We need a string-driven robotic hand for our own grasping research and for a few partner labs. They have all outgrown two-finger grippers. It should be a right hand with five digits and a wrist that moves. It has to lift an egg (60 g) at a fingertip without cracking it, and hold a 0.5 kg glass bottle for ten minutes without overheating. A straight finger should press with 8 N for a few seconds. Knuckles and middle joints each bend through a right angle, independently; the end joint may follow. Every digit swings at least 8° to either side. The wrist bends at least 25° forward and back, and at least 10° sideways. An open hand closes within a second.

It bolts to robot arms with an ISO 9409-1-50-4-M6 face. The arm gives us 12 V through its stop button, plus 5 V and a CAN bus. From that face to the fingertips we have 800 mm at most, and from wrist to fingertip 250 mm. Everything behind the wrist stays within 130 x 100 mm, cable plugs aside. Keep the whole under 3 kg, because the arm needs the rest of its payload. It works in a clean, dry lab at about 25 °C.

We'll make five a year, and parts plus shop time should stay under 10,000 euros each. We're a small research workshop that prints hard resin and does light metalwork. Our printer can't make rubber, and it can't print a pivot already assembled. One technician builds and repairs everything, so a broken finger or a worn string has to come out with hand tools.

## Design

**What the grip asks of the strings**

1. **Pull at the joint.** A finger is 99.5 mm from knuckle to tip, so 8 N needs about 0.80 Nm at the knuckle. A 13 mm deep bone has room for a 5 mm tendon lever. Two tendons share the knuckle: 2 x 78 N x 5 mm = 0.78 Nm for short peaks, and 2 x 49 N x 5 mm = 0.49 Nm held.

2. **Pull at the drive.** The tendons turn several corners on their way. With friction of 0.15 on resin and 0.1 on steel, I estimate that at least 0.6 of the pull reaches a straight digit. Each drive therefore gives 85 N continuously and 132 N at the peak, at 9.5 mm of stroke. Further on the pull falls, to a continuous 50 N at 30 mm.

**Twenty-four drives in one forearm**

3. **Motors behind the wrist.** Side by side, 24 motors of 14 mm need 336 mm, and the palm is about 80 mm wide and 22 mm thick. They go in the forearm, and only tendons cross the wrist.

4. **Four tendons a digit.** Two end at the first segment, one on each side: together they bend the knuckle, unequally they spread the digit. A third bends the middle joint and a fourth straightens everything. A passive tendon makes the end joint follow. With four for the wrist, that makes 24. An opposed pair for each of three motions would make 34 drives. In seven columns and five rows they would fill the allowed section, at about 128 x 98 mm. They would also add ten motors to the bill and bring 30 digit tendons through the wrist instead of 20.

5. **Twisted strings instead of gearheads.** A winch of 4 mm radius needs 85 N x 4 mm = 340 Nmm, about 49 times the motor's 6.9 Nmm. That means 24 gearheads to pay for. Two 0.3 mm strands that wind round each other do the same work for the price of cord. At 9.5 mm of stroke they shorten by 0.060 mm per radian, so 0.75 x 6.9 / 0.060 = 86 N.

6. **String length.** The extensor needs 3 x 5 mm x π/2 = 23.6 mm for a closed finger. I give every drive 36 mm, for stretch and setting. A 200 mm string winds to 37° from its axis for that. A 120 mm string would pass 45°, where the turns of two strands jam. The 800 mm limit has room for the long one.

7. **One deck that feels the pull.** A 16 mm aluminium deck holds all motors. One stepped bore centres the motor, a thrust bearing (590 N static, against 132 N) and a radial bearing. Two disc springs yield 0.23 mm at 85 N, and a skirt on the string's coupling moves in a light barrier. An egg and a bottle thus get different pulls, without a sensor in the hand.

**A wrist that lets 20 tendons through**

8. **Crossed axes.** A ball joint would leave the hand free to twist. Two hinges in series would need two sets of tendon guides. In a gimbal both axes cross at one point, and the digits' tendons pass close round it. The controller limits the thrust to 15 x 49 + 70 + 55 + 7 x 3 = 881 N. The palm's friction comes after the wrist, so the fifteen can't all pull with 49 N at their joints at once.

9. **Steel core, printed ring.** Four 5 mm pins run in bushes 7 mm across and 6 mm long. Their resin seats carry 881 / 2 / (7 x 6) = 10.5 MPa. The pins pry at 1.5 mm walls, so the core is 17-4PH. The ring over it is resin and anchors the sideways tendons.

**Joints the printer can make**

10. **No pin through the knuckle.** The middle joint's tendon must cross the knuckle near its axis, or it would bend both joints. A through pin would be in its way. Two 6 mm journals are therefore one print with the knuckle link, and the tendon swings in a slit between them. One ear of the first segment is separate and is bonded in once the journal is fitted. The other finger joints have separate 5 mm pins.

11. **Rubber.** Pads and tip caps are pressed from soft NBR and bonded on.

**Torque, axis by axis**

| Axis | Needed | Held / peak |
|---|---|---|
| Knuckle | 0.80 Nm for seconds | 0.49 / 0.78 Nm |
| Middle joint, end joint following | bottle grip | 0.25 / 0.39 Nm |
| Spread | positioning | 0.25 Nm held |
| Wrist bending | 0.41 Nm bottle (83 mm from the axis) + about 0.2 Nm hand; 1.8 Nm for seconds while a straight finger presses | 0.94 / 1.5 Nm |
| Wrist sideways | at most the same | 1.2 Nm held |

Any of these joints can lose up to a quarter of its torque at the far end of its range.

**Frame, cooling and leads**

12. **Sheet frame.** Two folded 1.2 mm channels and two 2 mm face plates keep the forearm light. Clear covers close the plates' windows to boards, strings and sliders.

13. **Heat.** Seventeen motors at 0.65 A and 6.9 ohm give 50 W. A 50 mm fan blows up through the deck; 12 m³/h would warm by about 12 K.

14. **Electrics.** Two boards carry twelve current-limited bridges each. Motor and light-barrier leads have their own plugs and pass through no holes. One M12 inlet brings 12 V, the other 5 V and CAN.

**Making five a year**

- Resin print: palm, finger bones and pins, wrist ring, pivot plugs, cap, fairlead, slider guide. Curved tendon channels cost nothing extra here, but they must drain.
- ABS print: fan tray.
- Rubber moulding: pads and tip caps.
- Laser: face plates, covers, sliders, heel cleats; side channels are also folded.
- Milling: motor deck, arm flange, wrist core. Turning: shafts, couplings, guide discs.
- Sawing: board bars and guide rods.
- Etching and reflow: driver boards.
- Bought: motors, bearings, disc springs, light barriers, fan, connectors, dowels, bushes, inserts and screws.

**Building and repairing it**

1. Fit the 24 drives in the deck, row by row.
2. Join deck, board bars and slider guide to the side channels, then add face plates, rods, discs and fan.
3. Fit the cap, and pin ring and core between its gables.
4. Build the digits, pin them to the palm, and pin the palm to the core.
5. Thread the tendons, hitch and pre-twist the strings, and clamp each tendon on its slider.
6. Fit the boards, plug in the leads and add the covers. Bolt the flange to the arm, set the forearm on it and screw it on from both sides.

For repair, the sliders' clamp screws are reached from outside once the covers are off. A punch drives out a digit's spread pin.

**Check against the brief**

- 8 N from a straight finger: missed at the extreme tip. It holds against 0.78 Nm / 99.5 mm = 7.8 N there. When it presses, the greased journals take 0.15 x 156 N x 3 mm = 70 Nmm, which leaves 7.1 N; 8 N is reached about 11 mm further in. Before release the two knuckle tendons need a lever of 6 mm instead of 5, on drums 2 mm larger across: (156 N x 6 mm - 70 Nmm) / 99.5 mm = 8.7 N at the tip. That margin hangs on guessed friction, so the force must be measured. The wrist has to stand 8 N x 224 mm = 1.8 Nm meanwhile, and its tendons pull for 0.94 Nm x 78 / 49 = 1.5 Nm; whether their friction holds the rest must be tested too, but I can't count on it. Their lever has to grow from 17 to 26 mm: 88 N x 26 mm = 2.3 Nm, against 2.0 Nm with the hand's weight. Ring, heel, cap and stroke must be worked out for that. A bent finger gives only 4.7 N: 0.39 Nm / (55.5 + 27.5 mm).
- 0.5 kg bottle: to be tested. Four bent fingers hold it with 4 x 2.95 = 11.8 N against palm and thumb. With friction of 0.5 on two sides that carries 11.8 N, against 4.9 N of weight.
- Egg: to be tested. Friction between drive and fingertip blurs the measured force.
- Ten-minute hold: to be tested; the deck should settle near 50 °C.
- Closing within a second: to be tested. The extensor must unwind 49 turns, 2,900 rpm on average, and the motor is rated at 6,500 rpm.
- Joint ranges: met. Fingers 0 to 90° (90° asked), spread ±10° (8°), wrist ±30° and ±15° (25° and 10°). Two neighbouring fingers can't both swing fully toward each other.
- Length: met, 709 mm overall (800 allowed) and 224 mm from wrist to fingertip (250).
- Section behind the wrist: met, 114 x 83 mm over inlets and disc screws (130 x 100).
- Mass: estimated at 2.0 to 2.3 kg without brakes (3 kg allowed), to be weighed.
- Arm face: met, with four 6.6 mm holes and a 6 mm dowel hole on a 50 mm circle, round a 31.5 mm bore.
- 5 V and CAN: both reach the boards. They draw 0.8 A at 5 V; please tell us whether the arm gives that.
- 12 V supply: to be tested. With all 24 motors at their limit and the fan running, the hand draws 23.5 A, which the arm's line must be able to give. We need its rating from you before release.
- Repair with hand tools: to be tested. Bonds at the pins must be broken with a punch.
- Cost: not costed; parts and shop time, brakes included, have to be priced against the 10,000 euros. Strings instead of gearheads, printed bones and standard bearings serve it.

One weak spot I don't accept: there are no brakes, so the stop button also releases the grip, and a glass bottle would fall. Before release the fifteen drives that close the digits, and the wrist's four, need spring-applied brakes that hold when the 12 V goes, with a hand release for a trapped finger. They can be no wider than the 14 mm motors; their room, mass, price, current and heat have to be worked out. Neither this change nor those at knuckle and wrist are in the model yet: it still has the 5 mm lever with the smaller drums, the wrist's 17 mm lever, and no brakes. The larger drums have to be worked out as well: with a radius of 7 mm they would run into the knuckle link, whose shoulder lies 6.2 mm from the axis, and the two tendons' way through palm, link and ears has to move with them.

Weak spots I accept: there are no joint sensors; the encoders find zero at the joints' stops after power-up. Nothing is sealed.

Wear of the strings and of the knuckle's printed lip is untried and stays open: an endurance run has to show how long they last.

design.py (build123d, millimetres) builds the pieces and their assembly, and ends with product, the parts list, where each made piece names the folder of its shop programs. Its other words: bodies: what moves as one, the first standing still; joins: how the copies of a body hold; joints: a tree, each at 0 in the pose drawn; stops: copies that meet at the end of a range; couples: gears, screws, belts and cables; cables: drawn only; order: each copy with the way it comes from, and how far; show: about six seconds of the product at work; stands: false if it is held, hung or bolted down; mounted: what a wall, door or bench holds; yearly: how many are made in a year; spec: the ratings, loads, sizes and flows of such a product; drives: what moves each axis; tools: tool points with their payload. Part 1 of 3:

FILE: design.py
"""String-driven robotic hand: five equal digits on a gimbal wrist, pulled by 24 twisted-string drives in the forearm."""
import math
from collections import namedtuple
from itertools import cycle

from build123d import *


# ---- Digits. In a link's own frame Z runs to the tip, X is the bending axis and -Y is the pad's side.
KNUCKLE_L, FIRST_L, MIDDLE_L, END_L, TIP_L = 18, 44, 28, 24, 27.5
BONE_W, MIDDLE_JOINT_W, END_JOINT_W, BONE_FRONT, DRUM_R = 13.6, 12.4, 11.4, 7, 6
TONGUE_W, GAP, BOND, FIT = 6.6, 0.2, 0.1, 0.02
FORK_W, SHOULDER = TONGUE_W + 2 * GAP, DRUM_R + GAP
PIN_D, PIN_PLAY, HEAD_D, HEAD_T, SPREAD_PIN_L = 5, 0.3, 6.4, 1, 8.6
HEAD_X, EAR_EDGE_R = END_JOINT_W / 2 - HEAD_T, 0.5  # a head's seat, from the digit's middle
# The knuckle's journals are one print with its link, and run greased in the first segment's ears: 4.5 MPa at the rated 147 N, 7.2 at the peak.
KNUCKLE_D, ROOT_R = 6, 0.5
EAR_TENON, TENON_Y = [(4.2, SHOULDER), (3, 14), (4.2, 18), (4.2, 20)], -0.8  # half width, z; one ear is bonded in after its journal is fitted
TENDON_D, CLAMPED_D, CHANNEL_D, KNOT_D, TURN_R = 0.5, 0.4, 1.3, 2.2, 1.6
TENDON_R = 5  # every tendon's lever on its drum
# The flexor crosses the knuckle within 1.1 mm of its axis, over a printed lip as large as the drums (21 MPa at the rated pull). Any pose then
# balances with all tendons taut: extensor 1, coupling tendon 1, flexor 2, left and right 0.3 to 0.7 each.
LIP_R, LIP_AT, THROAT_W, FLEXOR_DIP, DIP_R, BELL_R = TENDON_R, (-4.1, KNUCKLE_L - 4.5), 1, 4, 6, 20
GROOVE_R, GROOVE_W = TENDON_R - 0.3, 4.4
SIDE_X, FLEXOR_X, COUPLING_X = 5.15, -1.4, 1.4  # the planes in which the tendons run
KNOT_Y, EAR_KNOT_Y, ANCHOR_Y, EXTENSOR_ANCHOR, COUPLING_DIP = 3.6, 4.6, 2.6, (7, 14), 35  # where a tendon dips into the bone, and its end
TAKE_UP_R, TAKE_UP_ROOM, WASHER_T = 1.3, 6.2, 0.3  # the coupling tendon's turn round its screw, and the pocket
TAKE_UP = (COUPLING_X + TAKE_UP_R, 2, 24.7)  # the brass face on which that tendon is clamped to length
INSERT_D, INSERT_L, INSERT_HEAD_D, INSERT_HEAD_T = 3.6, 4, 4.8, 0.5
SCOOP_D, SCOOP_DEPTH, KNUCKLE_SCOOP_Z, BASE_SCOOP_Z = 8, 0.8, 14, -1.8  # in front, under the knuckle and under the spread joint
CROSSBAR_W, CROSSBAR_Z = 15.6, (5.5, 9.2)
BASE_W, BASE_D, BASE_TONGUE, BASE_TONGUE_D, HORN_Z = 15, 15, 4.4, 10, 2.8
EAR_R = 4.3
FLARE = [(EAR_R, 2.8), (7, CROSSBAR_Z[0])]  # from ear to crossbar; it meets the base's horn at the end of the spread
LUG_D, LUG_Y, LUG_BACK, LUG_X = 2.6, -3.6, 7, 8  # holders for joint sensors, before the middle and the end joint
FIRST_BRIDGES, MIDDLE_BRIDGES = (20.2, 32), (10.5, 17.5)
FIRST_KEEPERS, MIDDLE_KEEPERS = (17.4, 29.2), (13.3, 20.3)
KEEPER_D, KEEPER_L, KEEPER_Y = 2, 10, 6.5
PAD_BACK = 4.3
LONG_PAD = [(9.6, 8, 8.6), (16, 8.7, 10), (25, 9, 10.7), (33, 8.7, 9.8), (40, 7.9, 7.9)]  # z, half width, belly
SHORT_PAD = [(3.6, 7.9, 7.6), (8.5, 8.7, 9.4), (14, 9, 10.2), (19.5, 8.7, 9.4), (24.6, 7.9, 7.6)]
TIP_W, END_W, TIP_Y, TIP_OVAL, TIP_START = 15.2, 10, 1.5, 1.5, 7.5
NAIL_W, NAIL_Z = 11, (15, 26.4)
BEND_RANGE, SPREAD_RANGE, SPREAD_STOP = 90, 10, 11

# ---- Palm and wrist, measured from the wrist's centre.
FINGERS = {"little": (-31, 87, -14, -3.5), "ring": (-8.6, 98.5, -6, -1), "middle": (13.2, 106.3, 0, 0.7), "index": (37.2, 100.8, 9, 2.3)}  # x, z, lean, spread
BASE_LENGTHS = (14, 18, 24, 22.5)
THUMB_AT, THUMB_SWING, THUMB_TILT, THUMB_ROLL, THUMB_SPREAD = (25.3, -21.5, 43.8), 36.5, 61.8, 201, 10
HEEL_Z, HEEL_X, HEEL_Y, PALM_FLOOR, PALM_ROOM_Y, BASE_KNEE = 17, 33.5, 11, 21, 6.2, 11
PALM_BEND_R, WEB_R, HEEL_R, EDGE_R = 10, 2.2, 4, 1  # of the tendons' channels, between the fingers, at the heel's corners, and along heel and cheeks
PALM_ROWS = [(HEEL_Z, -HEEL_X, HEEL_X, HEEL_Y), (44, -HEEL_X, HEEL_X, HEEL_Y), (78, -37, 41.8, 7.7)]  # z, left, right, half depth
PALM_CROWN = [(-33, 70), (36, 70), (41.6, 77.5), (43.6, 92), (32, 93.5), (17, 93.5), (9, 92), (-4, 92), (-11, 82.5), (-26, 82.5), (-34, 79)]
PALM_ROOM = [(-28, PALM_FLOOR), (27, PALM_FLOOR), (27, 46), (36.5, 77), (14, 80), (-10, 76), (-32.5, 68), (-28, 46)]
WINDOW_SILL, WINDOW_ARCH = [(-15, 43.5), (17, 43.5)], [(24.4, 80.7), (1, 79.4), (-19.3, 74)]
WINDOW_BACK = [(10, 43.5), (21, 43.5), (27.5, 77.3), (15, 77.3)]
PALM_LANDS = [[(-15.6, 44.5), (-20.4, 77), (-33.6, 74.5), (-28, 44.5)], [(17.8, 44.5), (28, 44.5), (41, 87), (26.4, 88)]]
LAND_FACET = [(26, -HEEL_Y - 0.3, 44.5), (35, -7.9, 87.6)]  # the crease along the right land
PALM_INSERTS, PALM_POST = [(-26.7, -9.8, 62.7), (28.4, -9.5, 67), (21.4, -HEEL_Y, 24.5)], (-23.2, 33)
THUMB_ROOT, THUMB_KNEES = (-3, -8.5, 33.5), {"left": 17, "right": 27, "flexor": 23, "extensor": 21}
THUMB_BLEND = [(4.5, 28.4, 2), (22.5, 33.4, 7)]  # x, z and leg at both ends of the hollow blend under the thumb's root
CHEEK_X, CHEEK_R, CHEEK_D = (20.5, 28), 6, 14.5
RING_D, RING_FLATS, RING_Z = 45, 40.6, (-4.3, 5)
CORE_L, CORE_W, CORE_H, CORE_R, CORE_WEB, CORE_POCKET = 36, 30, 8, 14, 3.2, (21, 13.5, 3.5)
PIVOT_D, WRIST_PIN_L, WRIST_PIN_X, TRUNNION_L, TRUNNION_Y = 5, 14, 12.8, 18, 8.9  # lengths and inner ends of the gimbal's pins
BUSH_D, BUSH_L, BUSH_SEAT, PLUG_T = 7, 6, CHEEK_X[0] + 0.6, 0.9  # 10.5 MPa on the resin at the wrist's full load
GRID_PITCH, GRID_HOLE, MOUTH_R = 2.2, 1.1, 1.5
BEND_LEVER, BEND_HOLE, BEND_HOLE_R, SWAY_X, SWAY_Y, SWAY_Z = 17, (3.9, 17.8), 8, 17.8, 9, 2.8
SWAY_BED, SWAY_THROAT = (0.5, RING_Z[1] - 1), 0.8  # foot and top of the round bed under a sideways tendon's knot, and the gap at its top
CLEAT_Z, CLEAT_L, CLEAT_W, CLEAT_WAIST, CLEAT_T = 21.2, 8.4, 4.6, 3, 4
CLEAT_EYE, CLEAT_EYE_D, CLEAT_MOUTH_R = (-1.6, 2.4), 1.2, 2  # from its middle, and from its back
HEEL_WINDOW = (-4.1, 4.1, CLEAT_Z + 3, CLEAT_Z + 6)
WRIST_BEND, WRIST_SWAY, SWAY_STOP = 30, 15, 17  # in bending, the heel lands on a gable at 40

# ---- Cap, measured from the wrist's centre.
CAP_W, CAP_D, CAP_WALL, CAP_SHOULDER, CAP_TOP, CAP_FOOT, CAP_CREST = 82, 64, 5, -26, 7.5, -60, 23
CAP_DECK, GABLE_Y = (-35, -28), 27.5
COMB_W, COMB_Y, COMB_PITCH, COMB_END, COMB_KNEE, BEND_KNEE = 36, 40, 3.8, -52, -39, -44
COMB_FLOOR = 36.1  # of the open grooves; the channels' knees lie whole beneath it, so no tendon slides over an edge
WING_X, WING_W, WING_PITCH, WING_END, WING_KNEE = 49.5, 42, 8, -63, -58
CAP_SCREW_X, CAP_SCREW_Z, CAP_RISE = 36.5, -52, 44
KNEE_R, STOP_X, STOP_Y, STOP_FOOT = 15, (7, 13), (16, 23), -13
WING_ROOT = -43  # the tendons press each wing inward; down to here, clear of the nuts' spanner, it runs on into both walls

# ---- Drives, from the motor's face on the deck's underside
MOTOR_D, MOTOR_L, PILOT_L, MOTOR_SHAFT_D, MOTOR_SHAFT_L, BLADE, BLADE_L = 14, 42, 1, 2, 6.1, 1.4, 2.8
MOTOR_SCREWS, MOTOR_SCREW_D, MOTOR_SCREW_L, MOTOR_THREAD_L = [(3.9, 3.9), (-3.9, -3.9)], 1.6, 18, 3
HUB_D, HUB_L, HUB_Z, SOCKET_L, SOCKET_PILOT, SLOT_W, SLOT_DEPTH = 5, 6, 1.5, 2, (1.8, 2.5), 1.5, 4.8
SHAFT_D, SPIGOT_D, SPIGOT_L, SPIGOT_LEAD, CROSS_PIN_D, CROSS_PIN_L = 3, 2.4, 0.7, 0.5, 1, 6
JOURNAL_D = SHAFT_D - FIT  # slides into bearings and coupling
THRUST_D, THRUST_H, RACE_T, THRUST_Z = 8, 3.5, 1.1, HUB_Z + HUB_L  # thrust ball bearing F3-8M: C0 590 N, against the peak pull of 132 N
SEAT_D = THRUST_D + FIT  # one bore centres the motor's pilot and guides the thrust bearing
SPRING_D, SPRING_BORE, SPRING_T, SPRING_H = 8, 4.2, 0.3, 0.55  # DIN 2093 B 8: a pair yields 0.23 mm at 85 N, and lies flat as a stop at 142 N
SPRING_ROOM, SPRING_Z = SPRING_D + GAP, THRUST_Z + THRUST_H  # a relief at the seat's floor gives them the standard's play
SEAT_L = SPRING_Z + 2 * SPRING_H
BEARING_D, BEARING_W = 6, 2.5  # ball bearing MR63ZZ, above the springs: the shaft slides in it, so it takes only the string's slant
DECK_T, SHAFT_WAY, AIR_D, SEAT_LEAD = 16, 5.5, 6, 0.3
BARRIER_W, BARRIER_Y, BARRIER_SINK, PEG_D, PEG_Y, PEG_DEPTH = 4, 2, 0.6, 1.5, 6.2, 1.2
COUPLING_D, COUPLING_L, COUPLING_Z, COUPLING_BORE, NOSE_D, NOSE_Z = 7, 12.5, DECK_T + 2.3, 7.2, 4.5, 8  # 0.7 over screws and barrier, 0.5 with a slack string
SKIRT_D, SKIRT_L, SKIRT_BORE, SKIRT_DEPTH = 10.2, 2.6, 8.6, 1.8
CROSS_PIN_Z, EYE_Z, EYE_D, EYE_MOUTH, COUPLING_PILOT = 4.2, 10, 1.5, 0.3, 2.8
SHAFT_L = COUPLING_Z + COUPLING_BORE - HUB_Z

# ---- Strings, sliders and guides
# A string is one spliced loop of polyethylene braid; a strand breaks at 200 N, and carries 46 N at the rated pull and 73 N at the peak.
STRING_L, STRAND_D, PRE_TWIST, STROKE = 200, 0.3, 5, 36
TURNS = [math.sqrt(STRING_L ** 2 - (STRING_L - lost) ** 2) / (math.pi * STRAND_D) for lost in (PRE_TWIST, PRE_TWIST + STROKE)]
STROKE_TURNS = round(TURNS[1] - TURNS[0])  # 82, which take 0.8 s
# At an efficiency of 75% the motor's rated 6.9 N mm pull 85 N up to 9.5 mm of stroke, and still 50 N at 30 mm; its 10.6 N mm pull 132 N at 9.5 mm.
# With a friction of 0.15 on resin and 0.1 on steel, 0.6 or more of that reaches a straight digit, 0.89 the ring and 0.8 the heel.
PULL, PEAK_PULL, SWAY_PULL, BEND_PULL, TAUT = 49, 78, 70, 55, 3  # N, at the joint
WRIST_LOAD = 15 * PULL + SWAY_PULL + BEND_PULL + 7 * TAUT
TAKEN = {"left": 6, "right": 6, "flexor": 5, "extensor": 30}  # of the stroke, with the hand open; any pose leaves 3 mm for stretch
WRIST_TAKEN = {"left": 8, "right": 8, "flexor": 12, "extensor": 12}
LANE_PITCH, ROW_PITCH = 14.2, 15
LANES_X, LANES_Y = [(k - 2.5) * LANE_PITCH for k in range(6)], [(k - 1.5) * ROW_PITCH for k in range(4)]
FACE_ROW, FACE_PITCH, SIDE_ROW, SIDE_PITCH = 15.5, 7.8, 37, 10  # all sliders face outward: eight on each face, four on each side
SLIDER_W, SLIDER_L, SLIDER_T, SLIDER_EYES, CLAMP_AT, TAIL_W, TAIL_END = 6, 11, 3, (2.4, 14.5), 7, 3.8, 17
GUIDE_H, GUIDE_FACE, GUIDE_BACK, KNOT_WAY, KNOT_DEPTH = 50, 3.2, 5.4, 4.6, 4.2  # face, back and the knot's depth from the sliders' middle
FOOT_W, FOOT_Y, FOOT_X, NUT_X, NUT_FLATS, NUT_T = 9, 22, 32, 39.5, 5.5, 2.4
FAIRLEAD_T, FAIRLEAD_R, FAIRLEAD_SCREW_X, FAIRLEAD_TIE = 8, 12, 28.5, 6

# ---- Forearm, from the floor
PLATE_W, SHEET, WEB_T, BEND_R, COVER_T = 90, 2, 1.2, 2, 0.8
INNER_W, INNER_D = PLATE_W - 2 * WEB_T, CAP_D - 2 * WEB_T
FLANGE_T, FLANGE_R, BLOCK_W, BLOCK_L, BLOCK_TOP, BLOCK_LEAD = 5, 1, 10, 54, 16, 0.5
FLANGE_PCD, FLANGE_BORE, FLANGE_DOWEL, FLANGE_HOLE = 50, 31.5, 6, 6.6  # ISO 9409-1-50-4-M6
FLANGE_SCREW_Y, FLANGE_SCREW_Z, DOWEL_D, DOWEL_L, KEY_D, KEY_AT = 21, 11, 4, 10, 5, (-28, 0)
TRAY_Z, TRAY_T, TRAY_SCREW_X, FAN_W, FAN_T, FAN_BORE, FAN_HOLES = 12, 6, 26, 50, 15, 47, 40
INLET_Z, INLET_D = 36, 12
DECK_Z, DECK_D, DECK_R = 45 + MOTOR_L, 4 * ROW_PITCH, 3
DECK_TOP = DECK_Z + DECK_T
STRING_Z = DECK_Z + COUPLING_Z + EYE_Z
GUIDE_TOP = STRING_Z + STRING_L - PRE_TWIST + SLIDER_EYES[1]
PLATE_TOP = GUIDE_TOP + 116
WRIST_Z = PLATE_TOP + CAP_RISE
CHANNEL_TOP = WRIST_Z + WING_END - 0.5
DISC_D, DISC_H, STEM_D, STEM_H, ROD_D = 15, 6, 10, 3.4, 2.5
DISC_X, DISC_Z, SIDE_DISC_Z = 27, (PLATE_TOP - 42, PLATE_TOP - 77), (PLATE_TOP - 60, PLATE_TOP - 95)
ROD_L, SIDE_ROD_L = 2 * DISC_X - 4, 2 * FOOT_Y - 4
WINDOW_X, WINDOW_Z, SIDE_WINDOW_Y, VENT_X = 31, (38, GUIDE_TOP), 18, 28
LIP_EDGE = [(WINDOW_X, FLANGE_T), (WINDOW_X, GUIDE_TOP + 4), (26, GUIDE_TOP + 10), (26, DISC_Z[1] - 6), (22.5, DISC_Z[1] - 3), (22.5, CHANNEL_TOP)]
PORT = [(6.2, -10.5), (25, -10.5), (25, -6), (22.5, -3), (22.5, 6), (6.2, 6)]  # from the middle of its rod; the sill stays 1 mm under a taut tendon
MIDDLE_PORT = [(2.1, -10.5), (4.5, -10.5), (4.5, -1.5), (2.1, -1.5)]
SIDE_PORT = [(2.2, -24), (16.7, -24), (16.7, 6), (2.2, 6)]
PLATE_SCREWS = [(30, PLATE_TOP - 30), (32, PLATE_TOP - 96), (36, FLANGE_SCREW_Z)]
COVER_SCREWS = [(36, z) for z in (33, 131, 223, 315)]
COVER_W, COVER_Z = 83, (27, GUIDE_TOP + 5)
PEG_HOLE, SIDE_HOLE_X, SIDE_HOLE_D = (27.3, PLATE_TOP - 5.2, 2.5), 36, 2
BOARD_W, BOARD_H, BOARD_T, BOARD_Z, BOARD_HOLE_X, BOARD_HOLES = 60, 141, 1.6, DECK_TOP + 28, 15, (22, 90)
BAR, BAR_H, STANDOFF_L, STANDOFF_STUD = 10, 6, 20, 4
BOARD_Y = BAR / 2 + STANDOFF_L
SOCKET_X, SOCKETS_Y, BARRIER_SOCKETS_Y, FEED_Y = 21, (33, 43, 53, 113, 123, 133), (61.5, 68.5, 75.5, 82.5, 97.5, 104.5), 1
POWER_PINS = [(u, FEED_Y + 13.1) for u in (-2.5, 2.5)]
MOTOR_PLUG, BARRIER_PLUG, FAN_PLUG = [(ways + 2, 4.3, 2.9, 2) for ways in (6, 3, 4)]  # JST SH: width, length, height, grip
POWER_PLUG, BUS_PLUG = (10.2, 9, 5.2, 8), (8.3, 4.1, 4.2, 2.5)
LEAD_D, LEAD_PITCH, LOOM_X, LEAD_X, LEAD_Y = 0.8, 0.9, 19.4, 25.7, 31.1
M3_CLEAR, M4_CLEAR, M3_DEPTH, CLINCH_HOLE, TAPPING_HOLE = 3.4, 4.5, 9.5, 4.2, 2.3

ON_END = (Align.CENTER, Align.CENTER, Align.MIN)
HANGING = (Align.CENTER, Align.CENTER, Align.MAX)
CUT = Mode.SUBTRACT
UP = Vector(0, 0, 1)
WRIST = Pos(0, 0, WRIST_Z)
HALVES = (Rot(0, 0, 0), Rot(0, 0, 180))  # cap and forearm are the same from behind

DIGITS = {name: Pos(x, 0, z) * Rot(0, lean + spread, 0) for name, (x, z, lean, spread) in FINGERS.items()}
DIGITS["thumb"] = Pos(THUMB_AT) * Rot(0, 0, THUMB_SWING) * Rot(THUMB_TILT, 0, 0) * Rot(0, 0, THUMB_ROLL)
SPREADS = {name: row[3] for name, row in FINGERS.items()} | {"thumb": THUMB_SPREAD}
BASES = {name: place * Rot(0, -SPREADS[name], 0) for name, place in DIGITS.items()}
LINK_Z = {"knuckle link": 0, "first segment": KNUCKLE_L, "middle segment": KNUCKLE_L + FIRST_L, "end segment": KNUCKLE_L + FIRST_L + MIDDLE_L}
BASE_LANES = {"left": (-SIDE_X, -TENDON_R), "right": (SIDE_X, -TENDON_R), "flexor": (0, -TENDON_R), "extensor": (0, TENDON_R)}

# Which tendon lies in which groove: the eight of the comb, then the four of the wing to its right; front half, then back half.
# The tendons of a pinch pass the wrist on both sides of its centre, so that their pulls cancel there.
GROOVES = [["ring right", "ring extensor", "middle left", "wrist flexor", "index left", "middle extensor", "thumb left", "thumb extensor",
            "index right", "index extensor", "wrist right", "index flexor"],
           ["middle right", "ring flexor", "ring left", "wrist extensor", "little right", "little left", "little extensor", "thumb right",
            "thumb flexor", "little flexor", "wrist left", "middle flexor"]]
GROOVE_LANES = [(1, 0), (1, 1), (2, 0), (2, 1), (3, 1), (3, 0), (4, 1), (4, 0), (5, 0), (5, 1), (5, 2), (5, 3)]  # its motor's column and row
GROOVE_HOLES = [(-3, -1), (-2, -1), (-1, -1), None, (0, -1), (1, -1), (2, -1), (3, -1), (1.5, 0), (2.5, 0), None, (0.5, 0)]  # its hole in the wrist
GRID = [(s * h[0] * GRID_PITCH, s * h[1] * GRID_PITCH) for s in (1, -1) for h in GROOVE_HOLES if h]


# ---------------------------------------------------------------- helpers

def at(place, *point):
    return (place * Pos(*point)).position


def toward(place, *way):
    return at(place, *way) - place.position


def link(digit, name):
    return WRIST * DIGITS[digit] * Pos(0, 0, LINK_Z[name])


def both(points):
    return [(side * u, v) for u, v in points for side in (1, -1)]


def outline(points, radius=0):
    """A polygon, with its corners rounded if a radius is given."""
    turning = sum(a[0] * b[1] - a[1] * b[0] for a, b in zip(points, [*points[1:], points[0]]))
    with BuildSketch() as shape:
        Polygon(*(points if turning > 0 else points[::-1]), align=None)
        if radius:
            fillet(shape.vertices(), radius)
    return shape.sketch


def discs(d, *centres):
    with BuildSketch() as shape:
        with Locations(*centres):
            Circle(d / 2)
    return shape.sketch


def panel(u0, u1, v0, v1, radius=0):
    return outline([(u0, v0), (u1, v0), (u1, v1), (u0, v1)], radius)


def centred(length, width, radius=0):
    return panel(-length / 2, length / 2, -width / 2, width / 2, radius)


def along_x(sketch, x0, x1, mode=Mode.ADD):
    """Extrudes a sketch drawn in (y, z)."""
    extrude(Plane.YZ.offset(x0) * sketch, x1 - x0, dir=(1, 0, 0), mode=mode)


def along_y(sketch, y0, y1, mode=Mode.ADD):
    """Extrudes a sketch drawn in (x, z)."""
    extrude(Plane.XZ.offset(-y0) * sketch, y1 - y0, dir=(0, 1, 0), mode=mode)


def along_z(sketch, z0, z1, mode=Mode.ADD):
    """Extrudes a sketch drawn in (x, y)."""
    extrude(Plane.XY.offset(z0) * sketch, z1 - z0, dir=(0, 0, 1), mode=mode)


def turned(profile):
    """A solid of revolution about Z from (radius, z) corners."""
    with BuildPart() as solid:
        revolve(Plane.XZ * outline(profile), Axis.Z)
    return solid.part


def bore(d, z0, z1, lead=0.3):
    """A hole along Z with a lead-in at both mouths."""
    r = d / 2
    return turned([(0, z0), (r + lead, z0), (r, z0 + lead), (r, z1 - lead), (r + lead, z1), (0, z1)])


def hourglass(d, radius, land, reach):
    """A hole along Z whose wall curves away above and below its land, for a tendon that slides round the mouth."""
    with BuildPart() as solid:
        with BuildSketch(Plane.XZ):
            add(panel(0, d / 2 + radius, -reach, reach))
            add(discs(2 * radius, (d / 2 + radius, land / 2), (d / 2 + radius, -land / 2)) + panel(d / 2, d + radius, -land / 2, land / 2), mode=CUT)
        revolve(axis=Axis.Z)
    return solid.part


def rounded_way(corners, *radii):
    """(point, direction) at both ends of a line through the corners, and at both ends of the arc that rounds each corner."""
    corners = [Vector(c) for c in corners]
    ways = [(b - a).normalized() for a, b in zip(corners, corners[1:])]
    stations = [(corners[0], ways[0])]
    for corner, before, after, radius in zip(corners[1:], ways, ways[1:], cycle(radii)):
        reach = radius * math.tan(math.radians(before.get_angle(after)) / 2)
        stations += [(corner - before * reach, before), (corner + after * reach, after)]
    return [*stations, (corners[-1], ways[-1])]


def channel(stations, d=CHANNEL_D):
    """The round passage along a rounded way."""
    edges = [Edge.make_tangent_arc(a, way, b) if k % 2 else Edge.make_line(a, b) for k, ((a, way), (b, _)) in enumerate(zip(stations, stations[1:]))]
    return Solid.sweep(Face(Wire.make_circle(d / 2, Plane(stations[0][0], z_dir=stations[0][1]))), Wire(edges))


def pin(d, length, lead=0.3):
    with BuildPart() as piece:
        Cylinder(d / 2, length, align=ON_END)
        chamfer(piece.edges().filter_by(GeomType.CIRCLE), lead)
    return piece.part


# ---------------------------------------------------------------- digits

def eye(z, way, stop=False):
    """Side view of a tongue or an ear round the axis at z, reaching up (1) or down (-1); its heel stops the joint from bending back."""
    with BuildSketch() as shape:
        add(discs(2 * DRUM_R, (0, z)))
        add(panel(-DRUM_R, DRUM_R, z, z - way * SHOULDER))
        if stop:
            add(outline([(0, z), (DRUM_R, z), (DRUM_R, z + way * 4.5), (5, z + way * DRUM_R), (0, z + way * DRUM_R)]))
    return shape.sketch


def bone_section(grow=0.0, back=DRUM_R):
    x, y = BONE_W / 2 + grow, BONE_FRONT + grow
    return outline([(-x, back), (-x, 1 - y), (1 - x, -y), (x - 1, -y), (x, 1 - y), (x, back)])


def add_shank(z0, z1):
    """The bone between two joints, cut back in front so that they close to a right angle."""
    along_z(bone_section(), z0, z1)
    for z, way in ((z0, 1), (z1, -1)):
        along_x(outline([(-DRUM_R, z), (-DRUM_R - 2, z + 2 * way), (-DRUM_R - 2, z)]), -BONE_W, BONE_W, CUT)


def drum_groove(z, way):
    with BuildSketch() as shape:
        add(panel(-DRUM_R - 1, DRUM_R + 1, z - way * 1.5, z + way * (DRUM_R + 1)))
        add(discs(2 * GROOVE_R, (0, z)), mode=CUT)
    return shape.sketch


def add_tongue(z, way, bored=True):
    along_x(eye(z, way), -TONGUE_W / 2, TONGUE_W / 2)
    along_x(drum_groove(z, way), -GROOVE_W / 2, GROOVE_W / 2, CUT)
    if bored:
        add(Pos(0, 0, z) * Rot(0, 90, 0) * bore(PIN_D + PIN_PLAY, -TONGUE_W / 2, TONGUE_W / 2), mode=CUT)


def ear(z, way, width, side):
    """One ear of a fork of that width, with its outer edge rounded."""
    with BuildPart() as solid:
        along_x(eye(z, way, stop=True), side * FORK_W / 2, side * width / 2)
        outer = solid.faces().sort_by(lambda face: side * face.center().X)[-1]
        fillet(outer.edges().sort_by(lambda edge: way * edge.center().Z)[1:], EAR_EDGE_R)
    return solid.part


def add_fork(z, width):
    """Two ears, one counterbored down to the seat of the pin's head."""
    add([ear(z, 1, width, side) for side in (1, -1)])
    add(Pos(0, 0, z) * Rot(0, 90, 0) * bore(PIN_D + BOND, -width / 2, width / 2), mode=CUT)
    along_x(discs(HEAD_D + BOND, (0, z)), HEAD_X, width, CUT)
    x, tip = FORK_W / 2, z + DRUM_R
    along_y(outline([(-x - 0.3, tip), (x + 0.3, tip), (x, tip - 0.6), (-x, tip - 0.6)]), -DRUM_R, DRUM_R, CUT)  # lead-in


def add_lug(length):
    along_x(discs(LUG_D, (LUG_Y, length - LUG_BACK)), END_JOINT_W / 2 - 1, LUG_X)


def cut_wrap(x):
    """A tendon's way over the drum at z = 0 to its knot at the back. It is open all over the front, so that the tendon leaves on a tangent at any angle."""
    way = panel(-DRUM_R - 1, 0, 0, GROOVE_R) + panel(-DRUM_R - 1, DRUM_R + 1, GROOVE_R, GROOVE_R + 1.1) - discs(2 * GROOVE_R, (0, 0))
    along_x(way, x - CHANNEL_D / 2, x + CHANNEL_D / 2, CUT)


def knuckle_ear(side):
    """An ear of the first segment: the bearing of one journal, and the drum of one side tendon."""
    x = side * SIDE_X
    with BuildPart() as solid:
        add(ear(0, -1, BONE_W, side))
        add(Rot(0, side * 90, 0) * bore(KNUCKLE_D + PIN_PLAY, FORK_W / 2, BONE_W / 2), mode=CUT)
        along_x(drum_groove(0, -1) & panel(-9, 1, -9, 9), x - CHANNEL_D / 2, x + CHANNEL_D / 2, CUT)
        cut_wrap(x)
        along_x(panel(EAR_KNOT_Y - 0.2, DRUM_R, 3.8, SHOULDER), x - 1.7, x + 1.7, CUT)  # notch for the knot
    return solid.part


def ear_tenon(grow=0.0):
    side = [(half + grow, z + grow * (z == EAR_TENON[-1][1])) for half, z in EAR_TENON]
    return Pos(TENON_Y, 0) * outline([*side, *[(-y, z) for y, z in side[::-1]]])


def cut_knot(x, z, y=KNOT_Y):
    """The pocket for a glued stopper knot, 2 across, at the end of a channel."""
    along_y(discs(KNOT_D, (x, z)), y - 0.8, DRUM_R + 1, CUT)


def anchor_way(x, dip, knot):
    return rounded_way([(x, TENDON_R, dip + math.copysign(1, dip - knot)), (x, TENDON_R, dip), (x, ANCHOR_Y, knot)], 3)


def cut_anchor(x, dip, knot):
    """A tunnel from the trough down into the bone."""
    add(channel(anchor_way(x, dip, knot), 2 * TENDON_D), mode=CUT)


def take_up_way(side):
    """From the clamp's face up to the bone's back: the coupling tendon's working strand (-1), which runs on in the trough, or its tail (1)."""
    x, y, z = Vector(TAKE_UP) + (side * TAKE_UP_R, CLAMPED_D / 2, 0)
    corners = [(x, y, z), (x, y, z + 4.5), (x, TENDON_R, COUPLING_DIP), (x, TENDON_R, COUPLING_DIP + 1)]
    return rounded_way(corners if side < 0 else corners[:-1], 3)


def cut_take_up():
    """The coupling tendon turns round its screw between a washer and the insert's head, so no resin is squeezed. Its tail comes out
    at the back, where it is drawn to length; once clamped, it is knotted and glued there as well"""
    x, y, z = TAKE_UP
    along_y(discs(TAKE_UP_ROOM, (x, z)), y - INSERT_HEAD_T, DRUM_R, CUT)
    along_y(discs(INSERT_D + BOND, (x, z)), y - INSERT_L - 0.5, y, CUT)
    add([channel(take_up_way(side), 2 * TENDON_D) for side in (1, -1)], mode=CUT)
    cut_knot(x + TAKE_UP_R, COUPLING_DIP, TENDON_R - 0.6)


def add_back(z0, z1, bridges=(), keepers=()):
    """The extensor's trough, the bridges over it, and the seats of the steel keepers."""
    along_z(panel(-GROOVE_W / 2, GROOVE_W / 2, GROOVE_R, DRUM_R + 1), z0, z1, CUT)
    for z in bridges:
        along_z(outline([(-5, DRUM_R), (5, DRUM_R), (4, DRUM_R + 1.3), (-4, DRUM_R + 1.3)]), z - 1.2, z + 1.2)
    for z in keepers:
        along_x(discs(KEEPER_D + BOND, (KEEPER_Y, z)), -KEEPER_L / 2 - BOND, KEEPER_L / 2 + BOND, CUT)


def spread_ear():
    side = [(EAR_R, 0), *FLARE]
    return discs(2 * EAR_R, (0, 0)) + outline([*side, *[(-x, z) for x, z in side[::-1]]])


def make_knuckle_link():
    """Two crossed pivots: ears for spreading, and a tongue with two journals for the knuckle."""
    y, (low, high), end = BASE_D / 2, CROSSBAR_Z, SPREAD_PIN_L / 2
    with BuildPart() as piece:
        add_shank(low, KNUCKLE_L - SHOULDER)
        along_z(centred(CROSSBAR_W, BASE_D, 1), low, high)
        add_tongue(KNUCKLE_L, 1, bored=False)
        add(Pos(-BONE_W / 2, 0, KNUCKLE_L) * Rot(0, 90, 0) * pin(KNUCKLE_D, BONE_W))
        fillet([edge for edge in piece.edges() if edge.is_closed and abs(edge.center().X) < FORK_W / 2], ROOT_R)
        along_y(discs(SCOOP_D, (0, KNUCKLE_SCOOP_Z)), -BONE_FRONT, -DRUM_R, CUT)
        for side, way in ((1, TENDON_R + CHANNEL_D / 2), (-1, y)):  # a tunnel for the extensor, a slot for the flexor
            along_y(spread_ear(), side * (BASE_TONGUE / 2 + GAP), side * y)
            along_z(panel(-1, 1, side * end, side * way), -EAR_R, low, CUT)
        along_y(discs(PIN_D + BOND, (0, 0)), -end, y, CUT)  # the pin stops in the front ear
        for side in (1, -1):
            along_z(panel(side * EAR_R, side * BASE_W, -TENDON_R - CHANNEL_D / 2, -TENDON_R + CHANNEL_D / 2), 0, low, CUT)
        along_z(discs(CHANNEL_D, *[BASE_LANES[role] for role in ("left", "right", "extensor")]), low, KNUCKLE_L - SHOULDER, CUT)
        add_back(high, KNUCKLE_L)
        add(channel(throat_way(), THROAT_W + GAP), mode=CUT)
        foot, top = LIP_AT[1] - 4, KNUCKLE_L + DRUM_R
        fan = outline([(LIP_AT[0], foot), (1.4, foot), (0.7, top), (-DRUM_R, top), (-DRUM_R, KNUCKLE_L - 0.8)])
        along_x(fan - discs(2 * LIP_R - TENDON_D, LIP_AT), -THROAT_W / 2, THROAT_W / 2, CUT)  # the flexor swings in this slit
        along_y(outline([(6, 9.7), (9.2, 9.7), (9.2, 13.4), (7.1, 13.4), (7.1, 11.5), (6, 11.5)]), -5.8, -2)  # holder for a joint sensor's lamp
        along_x(discs(2 * SHOULDER, (0, KNUCKLE_L)), BONE_W / 2 + GAP, BONE_W, CUT)  # the ear passes it on its way onto the journal
    return piece.part


def make_first_segment():
    with BuildPart() as piece:
        add_shank(SHOULDER, FIRST_L - SHOULDER)
        add(knuckle_ear(1))
        along_x(ear_tenon(BOND), -BONE_W / 2, -FORK_W / 2, CUT)
        add_fork(FIRST_L, MIDDLE_JOINT_W)
        add_back(0, FIRST_L, FIRST_BRIDGES, FIRST_KEEPERS)
        cut_take_up()
        add(channel(flexor_way(), THROAT_W + GAP), mode=CUT)
        add(Pos(0, 0, SHOULDER + 4) * split(hourglass(CHANNEL_D, BELL_R, GAP, 4), Plane.XY, Keep.BOTTOM, mode=Mode.PRIVATE), mode=CUT)  # the flexor's bell mouth
        add_lug(FIRST_L)
        along_x(panel(-5.6, -2, 6.5, 9.2, 0.8), 6, 9)  # holder for a joint sensor's detector
    return piece.part


def make_knuckle_ear():
    """The first segment's second ear. Its waisted tenon lies in the bone's side, under the pad, and takes the load by its shape"""
    with BuildPart() as piece:
        along_x(ear_tenon(), -BONE_W / 2, -FORK_W / 2)
        chamfer(piece.faces().sort_by(Axis.X)[-1].edges().sort_by(Axis.Z)[1:], 0.3)
        add(knuckle_ear(-1))
    return piece.part


def make_middle_segment():
    with BuildPart() as piece:
        add_shank(SHOULDER, MIDDLE_L - SHOULDER)
        add_tongue(0, -1)
        add_fork(MIDDLE_L, END_JOINT_W)
        add_back(0, MIDDLE_L, MIDDLE_BRIDGES, MIDDLE_KEEPERS)
        cut_wrap(FLEXOR_X)
        cut_knot(FLEXOR_X, TENDON_R + 0.3)
        add(channel(crossing_way()), mode=CUT)
        along_x(panel(0, DRUM_R, 0, 2.4) - discs(2 * GROOVE_R, (0, 0)), COUPLING_X - THROAT_W / 2, COUPLING_X + THROAT_W / 2, CUT)  # from the drum into that channel
        add_lug(MIDDLE_L)
    return piece.part


def thimble(width, z0, z1, dome):
    """An oval finger end with a domed tip."""
    with BuildPart() as solid:
        with BuildSketch(Plane.YZ):
            with Locations((0, z1 - dome)):
                Ellipse(width / 2, dome)
            add(panel(0, width, z1 - dome, z1 + 1), mode=Mode.INTERSECT)
            add(panel(0, width / 2, z0, z1 - dome))
        revolve(axis=Axis.Z)
    return solid.part.transform_geometry(Matrix([[1, 0, 0, 0], [0, TIP_OVAL, 0, TIP_Y], [0, 0, 1, 0]]))


def make_end_segment():
    with BuildPart() as piece:
        add(thimble(END_W, SHOULDER, END_L, 7))
        along_x(panel(DRUM_R, 15, 0, TIP_L), -END_W, END_W, CUT)
        along_y(panel(-NAIL_W / 2, NAIL_W / 2, *NAIL_Z, 5), PAD_BACK + BOND, DRUM_R)  # the nail
        along_x(outline([(-5.2, SHOULDER), (-8, SHOULDER + 2.8), (-8, SHOULDER)]), -END_W, END_W, CUT)
        add_tongue(0, -1)
        add_back(0, EXTENSOR_ANCHOR[0] + 2)
        cut_anchor(0, *EXTENSOR_ANCHOR)
        cut_knot(0, EXTENSOR_ANCHOR[1], ANCHOR_Y)
        cut_wrap(COUPLING_X)
        cut_knot(COUPLING_X, TENDON_R + 0.3)
    return piece.part


def pad_section(half, belly):
    side = [(half * 0.97, PAD_BACK), (half, 0), (half, -belly * 0.4), (half * 0.93, -belly * 0.74), (half * 0.66, -belly * 0.94)]
    with BuildSketch() as shape:
        with BuildLine():
            skin = Spline(*side, (0, -belly), *[(-x, y) for x, y in side[::-1]])
            Line(skin @ 1, skin @ 0)
        make_face()
    return shape.sketch


def add_pad(rows, length):
    """A barrel round three sides of a bone, mitred toward both joints."""
    loft([Plane.XY.offset(z) * pad_section(half, belly) for z, half, belly in rows])
    along_z(bone_section(BOND), 0, length, CUT)
    for z, way in ((0.3, 1), (length - 0.3, -1)):
        along_x(outline([(0, z), (-14, z + 14 * way), (-14, z)]), -BONE_W, BONE_W, CUT)
    r = LUG_D / 2 + GAP
    along_x(panel(-14, LUG_Y + r, length - LUG_BACK - r, length, r), BONE_W / 2 - 1, BONE_W, CUT)  # notch for the lug


def make_long_pad():
    with BuildPart() as piece:
        add_pad(LONG_PAD, FIRST_L)
        y = -BONE_FRONT - BOND
        along_x(outline([(y, 7.8), (y - 0.7, 7.8), (y - 1.3, 8.8), (y - 1.3, 11), (y, 11)]), -5.6, 5.6)  # lip toward the knuckle
    return piece.part


def make_short_pad():
    with BuildPart() as piece:
        add_pad(SHORT_PAD, MIDDLE_L)
    return piece.part


def tip_room():
    return thimble(END_W + 1.5 * BOND, 0, END_L + BOND, 7 + BOND)


def make_tip_cap():
    with BuildPart() as piece:
        add(thimble(TIP_W, TIP_START, TIP_L, 10))
        add(tip_room(), mode=CUT)
        along_x(panel(PAD_BACK, 15, 0, TIP_L + 1), -TIP_W, TIP_W, CUT)
        along_x(outline([(-3, TIP_START), (-12, TIP_START + 8), (-12, TIP_START)]), -TIP_W, TIP_W, CUT)
    return piece.part


def make_joint_pin():
    """It goes in dry. Only the head is bonded, and its seat keeps the glue from the running bore; a punch from the far ear breaks the bond."""
    r, head, end = PIN_D / 2, HEAD_D / 2, END_JOINT_W / 2
    return turned([(0, -end), (r - 0.3, -end), (r, 0.3 - end), (r, HEAD_X), (head, HEAD_X), (head, end - 0.3), (head - 0.3, end), (0, end)])


def make_spread_pin():
    """It goes in dry; a bead of gel on its back end holds it, and a punch through the front slot frees the digit."""
    return pin(PIN_D, SPREAD_PIN_L)


def throat_way():
    """The flexor runs straight past the spread pin's front, and turns above it, on the link, to its tangent on the knuckle's lip."""
    dip = Vector(0, -TENDON_R, FLEXOR_DIP)
    aim = Vector(0, *LIP_AT) - dip
    slant = math.asin(LIP_R / aim.length)
    return rounded_way([dip - UP * 3, dip, dip + aim.rotate(Axis.X, -math.degrees(slant)) * math.cos(slant)], DIP_R)


def flexor_way():
    """From the knuckle's axis to the front of the middle joint's drum."""
    return rounded_way([(0, 0, SHOULDER - 1), (0, 0, SHOULDER + 6), (FLEXOR_X, -TENDON_R, FIRST_L - 0.7)], BELL_R)


def crossing_way():
    """The coupling tendon's tangent from the back of the middle joint's drum to the front of the end joint's."""
    slant = math.asin(2 * TENDON_R / MIDDLE_L)
    y, z = TENDON_R * math.cos(slant), TENDON_R * math.sin(slant)
    return rounded_way([(COUPLING_X, y, z), (COUPLING_X, -y, MIDDLE_L - z)])


# ---------------------------------------------------------------- palm, wrist and cap

Drive = namedtuple("Drive", "number name digit role groove half module track taken")
TRACKS = ([Pos((k - 3.5) * FACE_PITCH, -FACE_ROW) for k in range(8)]
          + [Pos(SIDE_ROW, (k - 1.5) * SIDE_PITCH) * Rot(0, 0, 90) for k in range(4)])  # each groove's slider, open toward -Y


def list_drives():
    """The 24 drives; taken is the part of the stroke that is used up with the hand open."""
    drives = []
    for half, names in zip(HALVES, GROOVES):
        for groove, (name, (column, row)) in enumerate(zip(names, GROOVE_LANES)):
            digit, role = name.split()
            module = half * Pos(LANES_X[column], LANES_Y[row], DECK_Z) * Rot(0, 0, 180 * (row % 2))
            taken = (WRIST_TAKEN if digit == "wrist" else TAKEN)[role]
            drives.append(Drive(len(drives) + 1, name, digit, role, groove, half, module, half * Pos(0, 0, GUIDE_TOP) * TRACKS[groove], taken))
    return drives


DRIVES = list_drives()


def ring_hole(groove):
    """Where a groove's tendon turns up into the wrist ring."""
    if hole := GROOVE_HOLES[groove]:
        return Vector(hole[0] * GRID_PITCH, hole[1] * GRID_PITCH, -CORE_WEB / 4)
    return Vector(0, -BEND_HOLE[1], -2) if groove < 8 else Vector(SWAY_X, SWAY_Y, SWAY_Z)


def cap_corners(groove):
    """A tendon's way from the mouth of its groove, by the knee inside the comb or wing, to the ring."""
    off = ROD_D + TENDON_D / 2
    if groove < 8:
        x, y, end, knee = (groove - 3.5) * COMB_PITCH, -CAP_D / 2 - SHEET - off, COMB_END, COMB_KNEE if GROOVE_HOLES[groove] else BEND_KNEE
    else:
        x, y, end, knee = PLATE_W / 2 + off, (groove - 9.5) * WING_PITCH, WING_END, WING_KNEE
    return [Vector(x, y, end - 1), Vector(x, y, knee), ring_hole(groove)]


def palm_corners(drive):
    """A tendon's way from under the heel, across the palm, to the spread joint."""
    hole, base, lane = at(drive.half, ring_hole(drive.groove)), BASES[drive.digit], BASE_LANES[drive.role]
    knee = THUMB_KNEES[drive.role] if drive.digit == "thumb" else BASE_KNEE
    return [Vector(hole.X, hole.Y, HEEL_Z - 0.5), Vector(hole.X, hole.Y, PALM_FLOOR), at(base, *lane, -knee), at(base, *lane, 0.5)]


def cleat_outline(grow=0.0):
    w, n, h = CLEAT_W / 2 + grow, CLEAT_WAIST / 2 + grow, CLEAT_L / 2 + grow
    side = [(w, -h), (w, grow - 2.8), (n, grow - 2), (n, 2 - grow), (w, 2.8 - grow), (w, h)]
    return outline([*side, *[(-x, z) for x, z in side[::-1]]])


def base_outline(length):
    """The block round a spread axis; the digit's seat is cut later."""
    w = BASE_W / 2
    return outline([(-w - 1, -length), (w + 1, -length), (w, HORN_Z), (-w, HORN_Z)], 1.2)


def finger_seat():
    """What is cut from a base: the room in which the knuckle link's ears swing, and a slit for the side tendons."""
    with BuildPart() as room:
        swing = discs(2 * (EAR_R + GAP), (0, 0)) + [Rot(0, 0, side * SPREAD_STOP) * spread_ear() for side in (1, -1)]
        along_y(swing, -BASE_D / 2 - 1, BASE_D / 2 + 1)
        along_y(panel(-SIDE_X - 1, SIDE_X + 1, 0, 5), -TENDON_R - 0.8, -TENDON_R + 0.8)
        along_y(discs(SCOOP_D, (0, BASE_SCOOP_Z)), -BASE_D / 2 - 1, SCOOP_DEPTH - BASE_D / 2)
    return room.part


def finger_tongue():
    with BuildPart() as tongue:
        along_y(discs(BASE_TONGUE_D, (0, 0)), -BASE_TONGUE / 2, BASE_TONGUE / 2)
        add(Rot(90, 0, 0) * bore(PIN_D + PIN_PLAY, -BASE_TONGUE / 2, BASE_TONGUE / 2), mode=CUT)
    return tongue.part


def bush_seat():
    """The stepped bore of a cheek or gable, along Z from the wrist's centre."""
    way, r, (inside, outside) = PIVOT_D / 2 + 0.3, (BUSH_D + BOND) / 2, CHEEK_X
    return turned([(0, inside), (way, inside), (way, BUSH_SEAT), (r, BUSH_SEAT), (r, outside - 0.3), (r + 0.3, outside), (r + 0.3, outside + 1), (0, outside + 1)])


def cove(leg):
    """Section of a hollow blend in a corner at the origin, reaching 1 mm into both walls."""
    with BuildSketch() as shape:
        with BuildLine():
            Polyline((-leg, 0), (-leg, 1), (1, 1), (1, -leg), (0, -leg))
            ThreePointArc((0, -leg), (-0.4 * leg, -0.4 * leg), (-leg, 0))
        make_face()
    return shape.sketch


def make_palm():
    thumb = BASES["thumb"]
    with BuildPart() as lands:  # the two flat lands beside the window
        for land in PALM_LANDS:
            along_y(outline(land), -HEEL_Y - 1, -PALM_ROOM_Y - 0.5)
        along_x(outline([(-HEEL_Y - 0.3, 44), (-7.8, 89), (-14, 89), (-14, 44)]), -50, 50, CUT)
    with BuildSketch() as window:
        with BuildLine():
            Polyline(WINDOW_ARCH[-1], *WINDOW_SILL, WINDOW_ARCH[0])
            ThreePointArc(*WINDOW_ARCH)
        make_face()
    with BuildPart() as room:
        along_y(outline(PALM_ROOM, 4), -PALM_ROOM_Y, PALM_ROOM_Y)
        along_y(panel(-9.5, 9.5, PALM_FLOOR, PALM_FLOOR + 3), -PALM_ROOM_Y, PALM_ROOM_Y, CUT)  # the tendons fan out in this step
    with BuildPart() as cheek:
        top = HEEL_Z + EDGE_R
        along_x(discs(2 * CHEEK_R, (0, 0)) + outline([(-CHEEK_R, 0), (CHEEK_R, 0), (CHEEK_D / 2, top), (-CHEEK_D / 2, top)]), *CHEEK_X)
        fillet(cheek.faces().sort_by(Axis.X)[-1].edges().sort_by(Axis.Z)[:-1], EDGE_R)
        add(Rot(0, 90, 0) * bush_seat(), mode=CUT)
    bases = [Pos(x, z) * Rot(0, 0, -lean) * base_outline(length) for (x, z, lean, _), length in zip(FINGERS.values(), BASE_LENGTHS)]
    with BuildSketch() as crown:
        add([outline(PALM_CROWN), *bases])
        fillet([v for v in crown.vertices() if PALM_CROWN[-2][0] < v.X < PALM_CROWN[4][0] and any(abs(v.Y - z) < 0.001 for _, z in PALM_CROWN[4:-1])], WEB_R)
    with BuildPart() as piece:
        loft([Plane.XY.offset(z) * panel(x0, x1, -y, y, 3) for z, x0, x1, y in PALM_ROWS], ruled=True)
        along_y(panel(-HEEL_X - 1, HEEL_X + 1, 0, HEEL_Z + HEEL_R) - panel(-HEEL_X, HEEL_X, HEEL_Z, 2 * HEEL_Z, HEEL_R), -HEEL_Y - 1, HEEL_Y + 1, CUT)
        along_x(panel(-HEEL_Y - 1, HEEL_Y + 1, 0, HEEL_Z + EDGE_R) - panel(-HEEL_Y, HEEL_Y, HEEL_Z, 2 * HEEL_Z, EDGE_R), -HEEL_X, HEEL_X, CUT)
        along_y(crown.sketch, -BASE_D / 2 + 1, BASE_D / 2 - 1)
        for base in bases:
            along_y(base, -BASE_D / 2, BASE_D / 2)
        add(lands.part)
        loft([Pos(crease) * outline([(-5, -1), (12, 2.4), (12, -1)]) for crease in LAND_FACET], mode=CUT)
        section = panel(-BASE_W / 2, BASE_W / 2, -BASE_D / 2, BASE_D / 2, 1)
        root = Location(THUMB_ROOT, thumb.orientation) * panel(-4.5, 4.5, -7.5, 7.5, 2)
        loft([root, thumb * Pos(0, 0, -7) * section, thumb * Pos(0, 0, HORN_Z) * section], ruled=True)
        loft([Plane.YZ.offset(x) * Pos(BOND - HEEL_Y, z) * cove(leg) for x, z, leg in THUMB_BLEND], ruled=True)
        add(room.part, mode=CUT)
        along_y(window.sketch, -HEEL_Y - 0.5, HEEL_Y + 0.5, CUT)
        along_y(outline(WINDOW_BACK), 0, HEEL_Y + 0.5, CUT)
        add([base * finger_seat() for base in BASES.values()], mode=CUT)
        add([base * finger_tongue() for base in BASES.values()])
        along_y(discs(4.2, PALM_POST), -HEEL_Y - 0.6, PALM_ROOM_Y + 1)
        for x, y, z in PALM_INSERTS:
            along_y(discs(3.5 + BOND, (x, z)), -HEEL_Y - 1, y + 3, CUT)
            along_y(discs(2.8, (x, z)), y, HEEL_Y, CUT)
        add([half * cheek.part for half in HALVES])
        for side in (1, -1):
            along_y(Pos(0, CLEAT_Z) * cleat_outline(BOND), side * (HEEL_Y - CLEAT_T / 2), side * (HEEL_Y + 2), CUT)
            along_y(panel(*HEEL_WINDOW, 0.8), side * PALM_ROOM_Y, side * (HEEL_Y + 2), CUT)
        for drive in DRIVES:
            if drive.digit in DIGITS:
                add(channel(rounded_way(palm_corners(drive), PALM_BEND_R)), mode=CUT)
    return piece.part

def make_heel_cleat():
    """The wrist's bending tendon is doubled through its eye, and slides on the two rounded, polished mouths as the wrist sways."""
    with BuildPart() as piece:
        along_z(cleat_outline(), 0, CLEAT_T)
        add(Pos(0, *CLEAT_EYE) * Rot(0, 90, 0) * hourglass(CLEAT_EYE_D, CLEAT_MOUTH_R, CLEAT_W - 2 * CLEAT_MOUTH_R, CLEAT_W / 2 + GAP), mode=CUT)
    return piece.part


PIVOTS = [(half * turn, end) for turn, end in ((Rot(90, 0, 0), TRUNNION_Y), (Rot(0, 90, 0), WRIST_PIN_X)) for half in HALVES]  # Z outward, and the pin's inner end


def make_wrist_core():
    """Takes the tendons' thrust from wrist pins to trunnions; the digits' tendons cross both wrist axes in its polished eyes"""
    with BuildPart() as piece:
        along_z(centred(CORE_L, CORE_W, CORE_R), -CORE_H / 2, CORE_H / 2)
        for side in (1, -1):
            along_z(centred(*CORE_POCKET), side * CORE_WEB / 2, side * CORE_H / 2, CUT)
        eyelet = hourglass(GRID_HOLE, MOUTH_R, CORE_WEB - 2 * MOUTH_R, CORE_WEB / 2 + GAP)
        for hole in GRID:
            add(Pos(hole) * eyelet, mode=CUT)
        r = (PIVOT_D + FIT) / 2
        seat = turned([(0, -0.58 * r), (r, 0), (r, CORE_L), (0, CORE_L)])  # the pin stops on the drill's cone
        add([place * Pos(0, 0, end) * seat for place, end in PIVOTS], mode=CUT)
    return piece.part


def make_wrist_ring():
    """Lies over the core. The sideways tendons are knotted in it and leave over beds as round as the digits' drums;
    the bending tendons pass it on both sides of the trunnions."""
    (low, high), (foot, seat) = RING_Z, SWAY_BED
    back, centre = SWAY_X + TENDON_D / 2 - SWAY_THROAT, SWAY_X + TENDON_R
    way = panel(back, centre, foot, seat) - discs(2 * TENDON_R - TENDON_D, (centre, seat))
    with BuildPart() as piece:
        along_z(discs(RING_D, (0, 0)), low, high)
        chamfer(piece.edges().filter_by(GeomType.CIRCLE), 0.8)
        along_z(centred(RING_FLATS, RING_FLATS), low, high, Mode.INTERSECT)
        along_z(centred(CORE_L + GAP, CORE_W + GAP, CORE_R), low, CORE_H / 2, CUT)
        along_z(centred(*CORE_POCKET), 0, high, CUT)
        add([place * bore(PIVOT_D + GAP, end, RING_FLATS / 2) for place, end in PIVOTS], mode=CUT)
        with GridLocations(2 * BEND_HOLE[0], 2 * BEND_HOLE[1], 2, 2):
            add(hourglass(THROAT_W + GAP, BEND_HOLE_R, 1, high + GAP), mode=CUT)
        for side in (1, -1):
            along_z(panel(side * back, side * RING_D, side * (SWAY_Y - 1.2), side * (SWAY_Y + 1.2)), low, foot, CUT)
            along_y(Rot(0, 90 - side * 90, 0) * way, side * SWAY_Y - THROAT_W / 2, side * SWAY_Y + THROAT_W / 2, CUT)
            along_z(discs(KNOT_D, (side * SWAY_X, side * SWAY_Y)), seat, high, CUT)  # the knot's seat
    return piece.part


def make_pivot_plug():
    """Closes a wrist bearing."""
    return pin(BUSH_D, PLUG_T)


def make_cap():
    """Two gables for the wrist on a deck, a comb over each plate and a wing over each side."""
    x, y, inner, crest = CAP_W / 2, CAP_D / 2, RING_FLATS / 2 + GAP, CAP_CREST / 2
    eave = CAP_SHOULDER + x - crest
    wall = [(y, CAP_FOOT), (y, CAP_SHOULDER), (GABLE_Y, eave), (inner + 1.5, CAP_TOP), (inner, CAP_TOP), (inner, -7), (y - CAP_WALL, CAP_DECK[1]), (y - CAP_WALL, CAP_FOOT)]
    gable = [(x, CAP_FOOT), (x, CAP_SHOULDER), (crest, eave), (crest, CAP_TOP)]
    rib = [(24, -12), (12, -23), (12, -29), (28, -29)]
    back = y + SHEET + GAP
    comb = [(y - 1, -27), (COMB_Y, -31), (COMB_Y, -41.5), (COMB_Y - 1.5, COMB_END), (back + 0.5, COMB_END), (back, COMB_END + 1), (back, -CAP_RISE), (y - 1, -CAP_RISE)]
    tilt = math.radians(SWAY_STOP)
    ledge = [*[(u, RING_Z[0] / math.cos(tilt) - u * math.tan(tilt)) for u in STOP_X], *[(u, STOP_FOOT) for u in STOP_X[::-1]]]
    wing = [(21, -34), (32, -34), (44, -49.5), (WING_X, -55.5), (WING_X, WING_END), (43, WING_END)]
    with BuildPart() as piece:
        for side in (1, -1):
            along_x(outline([(side * u, z) for u, z in wall]), -x, x)
        along_y(outline([*gable, *[(-u, z) for u, z in gable[::-1]]]), -y, y, Mode.INTERSECT)
        along_z(panel(1.5 - x, x - 1.5, 1 - y, y - 1), *CAP_DECK)
        along_z(centred(40, 22, 3), *CAP_DECK, CUT)  # the tendons are threaded into the core through it
        for side in (1, -1):
            along_x(outline([(side * u, z) for u, z in rib]), -20, 20)
            along_x(outline([(side * u, z) for u, z in comb]), -COMB_W / 2, COMB_W / 2)
            section = outline([(side * u, z) for u, z in wing], 1)
            along_y(section, -WING_W / 2, WING_W / 2)
            along_y(section & panel(-x, x, WING_ROOT, CAP_DECK[1]), 1 - y, y - 1)
        for u, v in both([(1, 1), (1, -1)]):  # the ring lands on these at the ends of its sideways swing
            along_y(outline([(u * a, z) for a, z in ledge]), v * STOP_Y[0], v * STOP_Y[1])
        add([place * bush_seat() for place, _ in PIVOTS[:2]], mode=CUT)
        along_y(panel(-2.9, 2.9, 0, CAP_TOP), -y, y, CUT)
        for side in (1, -1):
            along_y(discs(M4_CLEAR, *both([(CAP_SCREW_X, CAP_SCREW_Z)])), side * (y - CAP_WALL), side * y, CUT)
        add([half * channel(rounded_way(cap_corners(groove), KNEE_R), 1.5 if hole else 2) for groove, hole in enumerate(GROOVE_HOLES) for half in HALVES], mode=CUT)
        _, knee, hole = cap_corners(GROOVES[0].index("wrist flexor"))
        for half in HALVES:  # a bending tendon's two strands part here
            loft([half * Pos(knee + (hole - knee) / 8) * centred(1.2, 1.2), half * Pos(hole) * centred(2 * BEND_HOLE[0] + 2, 1.8)], mode=CUT)
        with BuildSketch(Plane.XY.offset(COMB_END)):  # the combs' open grooves
            with GridLocations(COMB_PITCH, 2 * COMB_Y, 8, 2):
                RectangleRounded(2.2, 2 * (COMB_Y - COMB_FLOOR), 0.8)
        extrude(amount=10, mode=CUT)
    return piece.part


# ---------------------------------------------------------------- forearm frame

def ports(corners, z):
    """The two windows by which tendons pass under a rod into the forearm."""
    return [outline([(side * u, z + v) for u, v in corners], 1) for side in (1, -1)]


LIP_NUTS = [*PLATE_SCREWS, *COVER_SCREWS, *[(DISC_X, z) for z in DISC_Z]]
WEB_NUTS, WEB_DISCS = [both([(FOOT_Y, z)]) for z in SIDE_DISC_Z]
FLANGE_SCREWS, DECK_SCREWS = both([(FLANGE_SCREW_Y, FLANGE_SCREW_Z)]), [(y, DECK_Z + DECK_T / 2) for y in (-ROW_PITCH, 0, ROW_PITCH)]
BAR_SCREWS, GUIDE_SCREWS = [(0, BOARD_Z + v) for v in BOARD_HOLES], both([(FOOT_Y, GUIDE_TOP - GUIDE_H + FOOT_W / 2)])
TRAY_SCREWS, FAIRLEAD_SCREWS = both([(TRAY_SCREW_X, TRAY_Z + TRAY_T / 2)]), both([(FAIRLEAD_SCREW_X, 0)])
FAN_SCREWS = both([(FAN_HOLES / 2, FAN_HOLES / 2), (FAN_HOLES / 2, -FAN_HOLES / 2)])
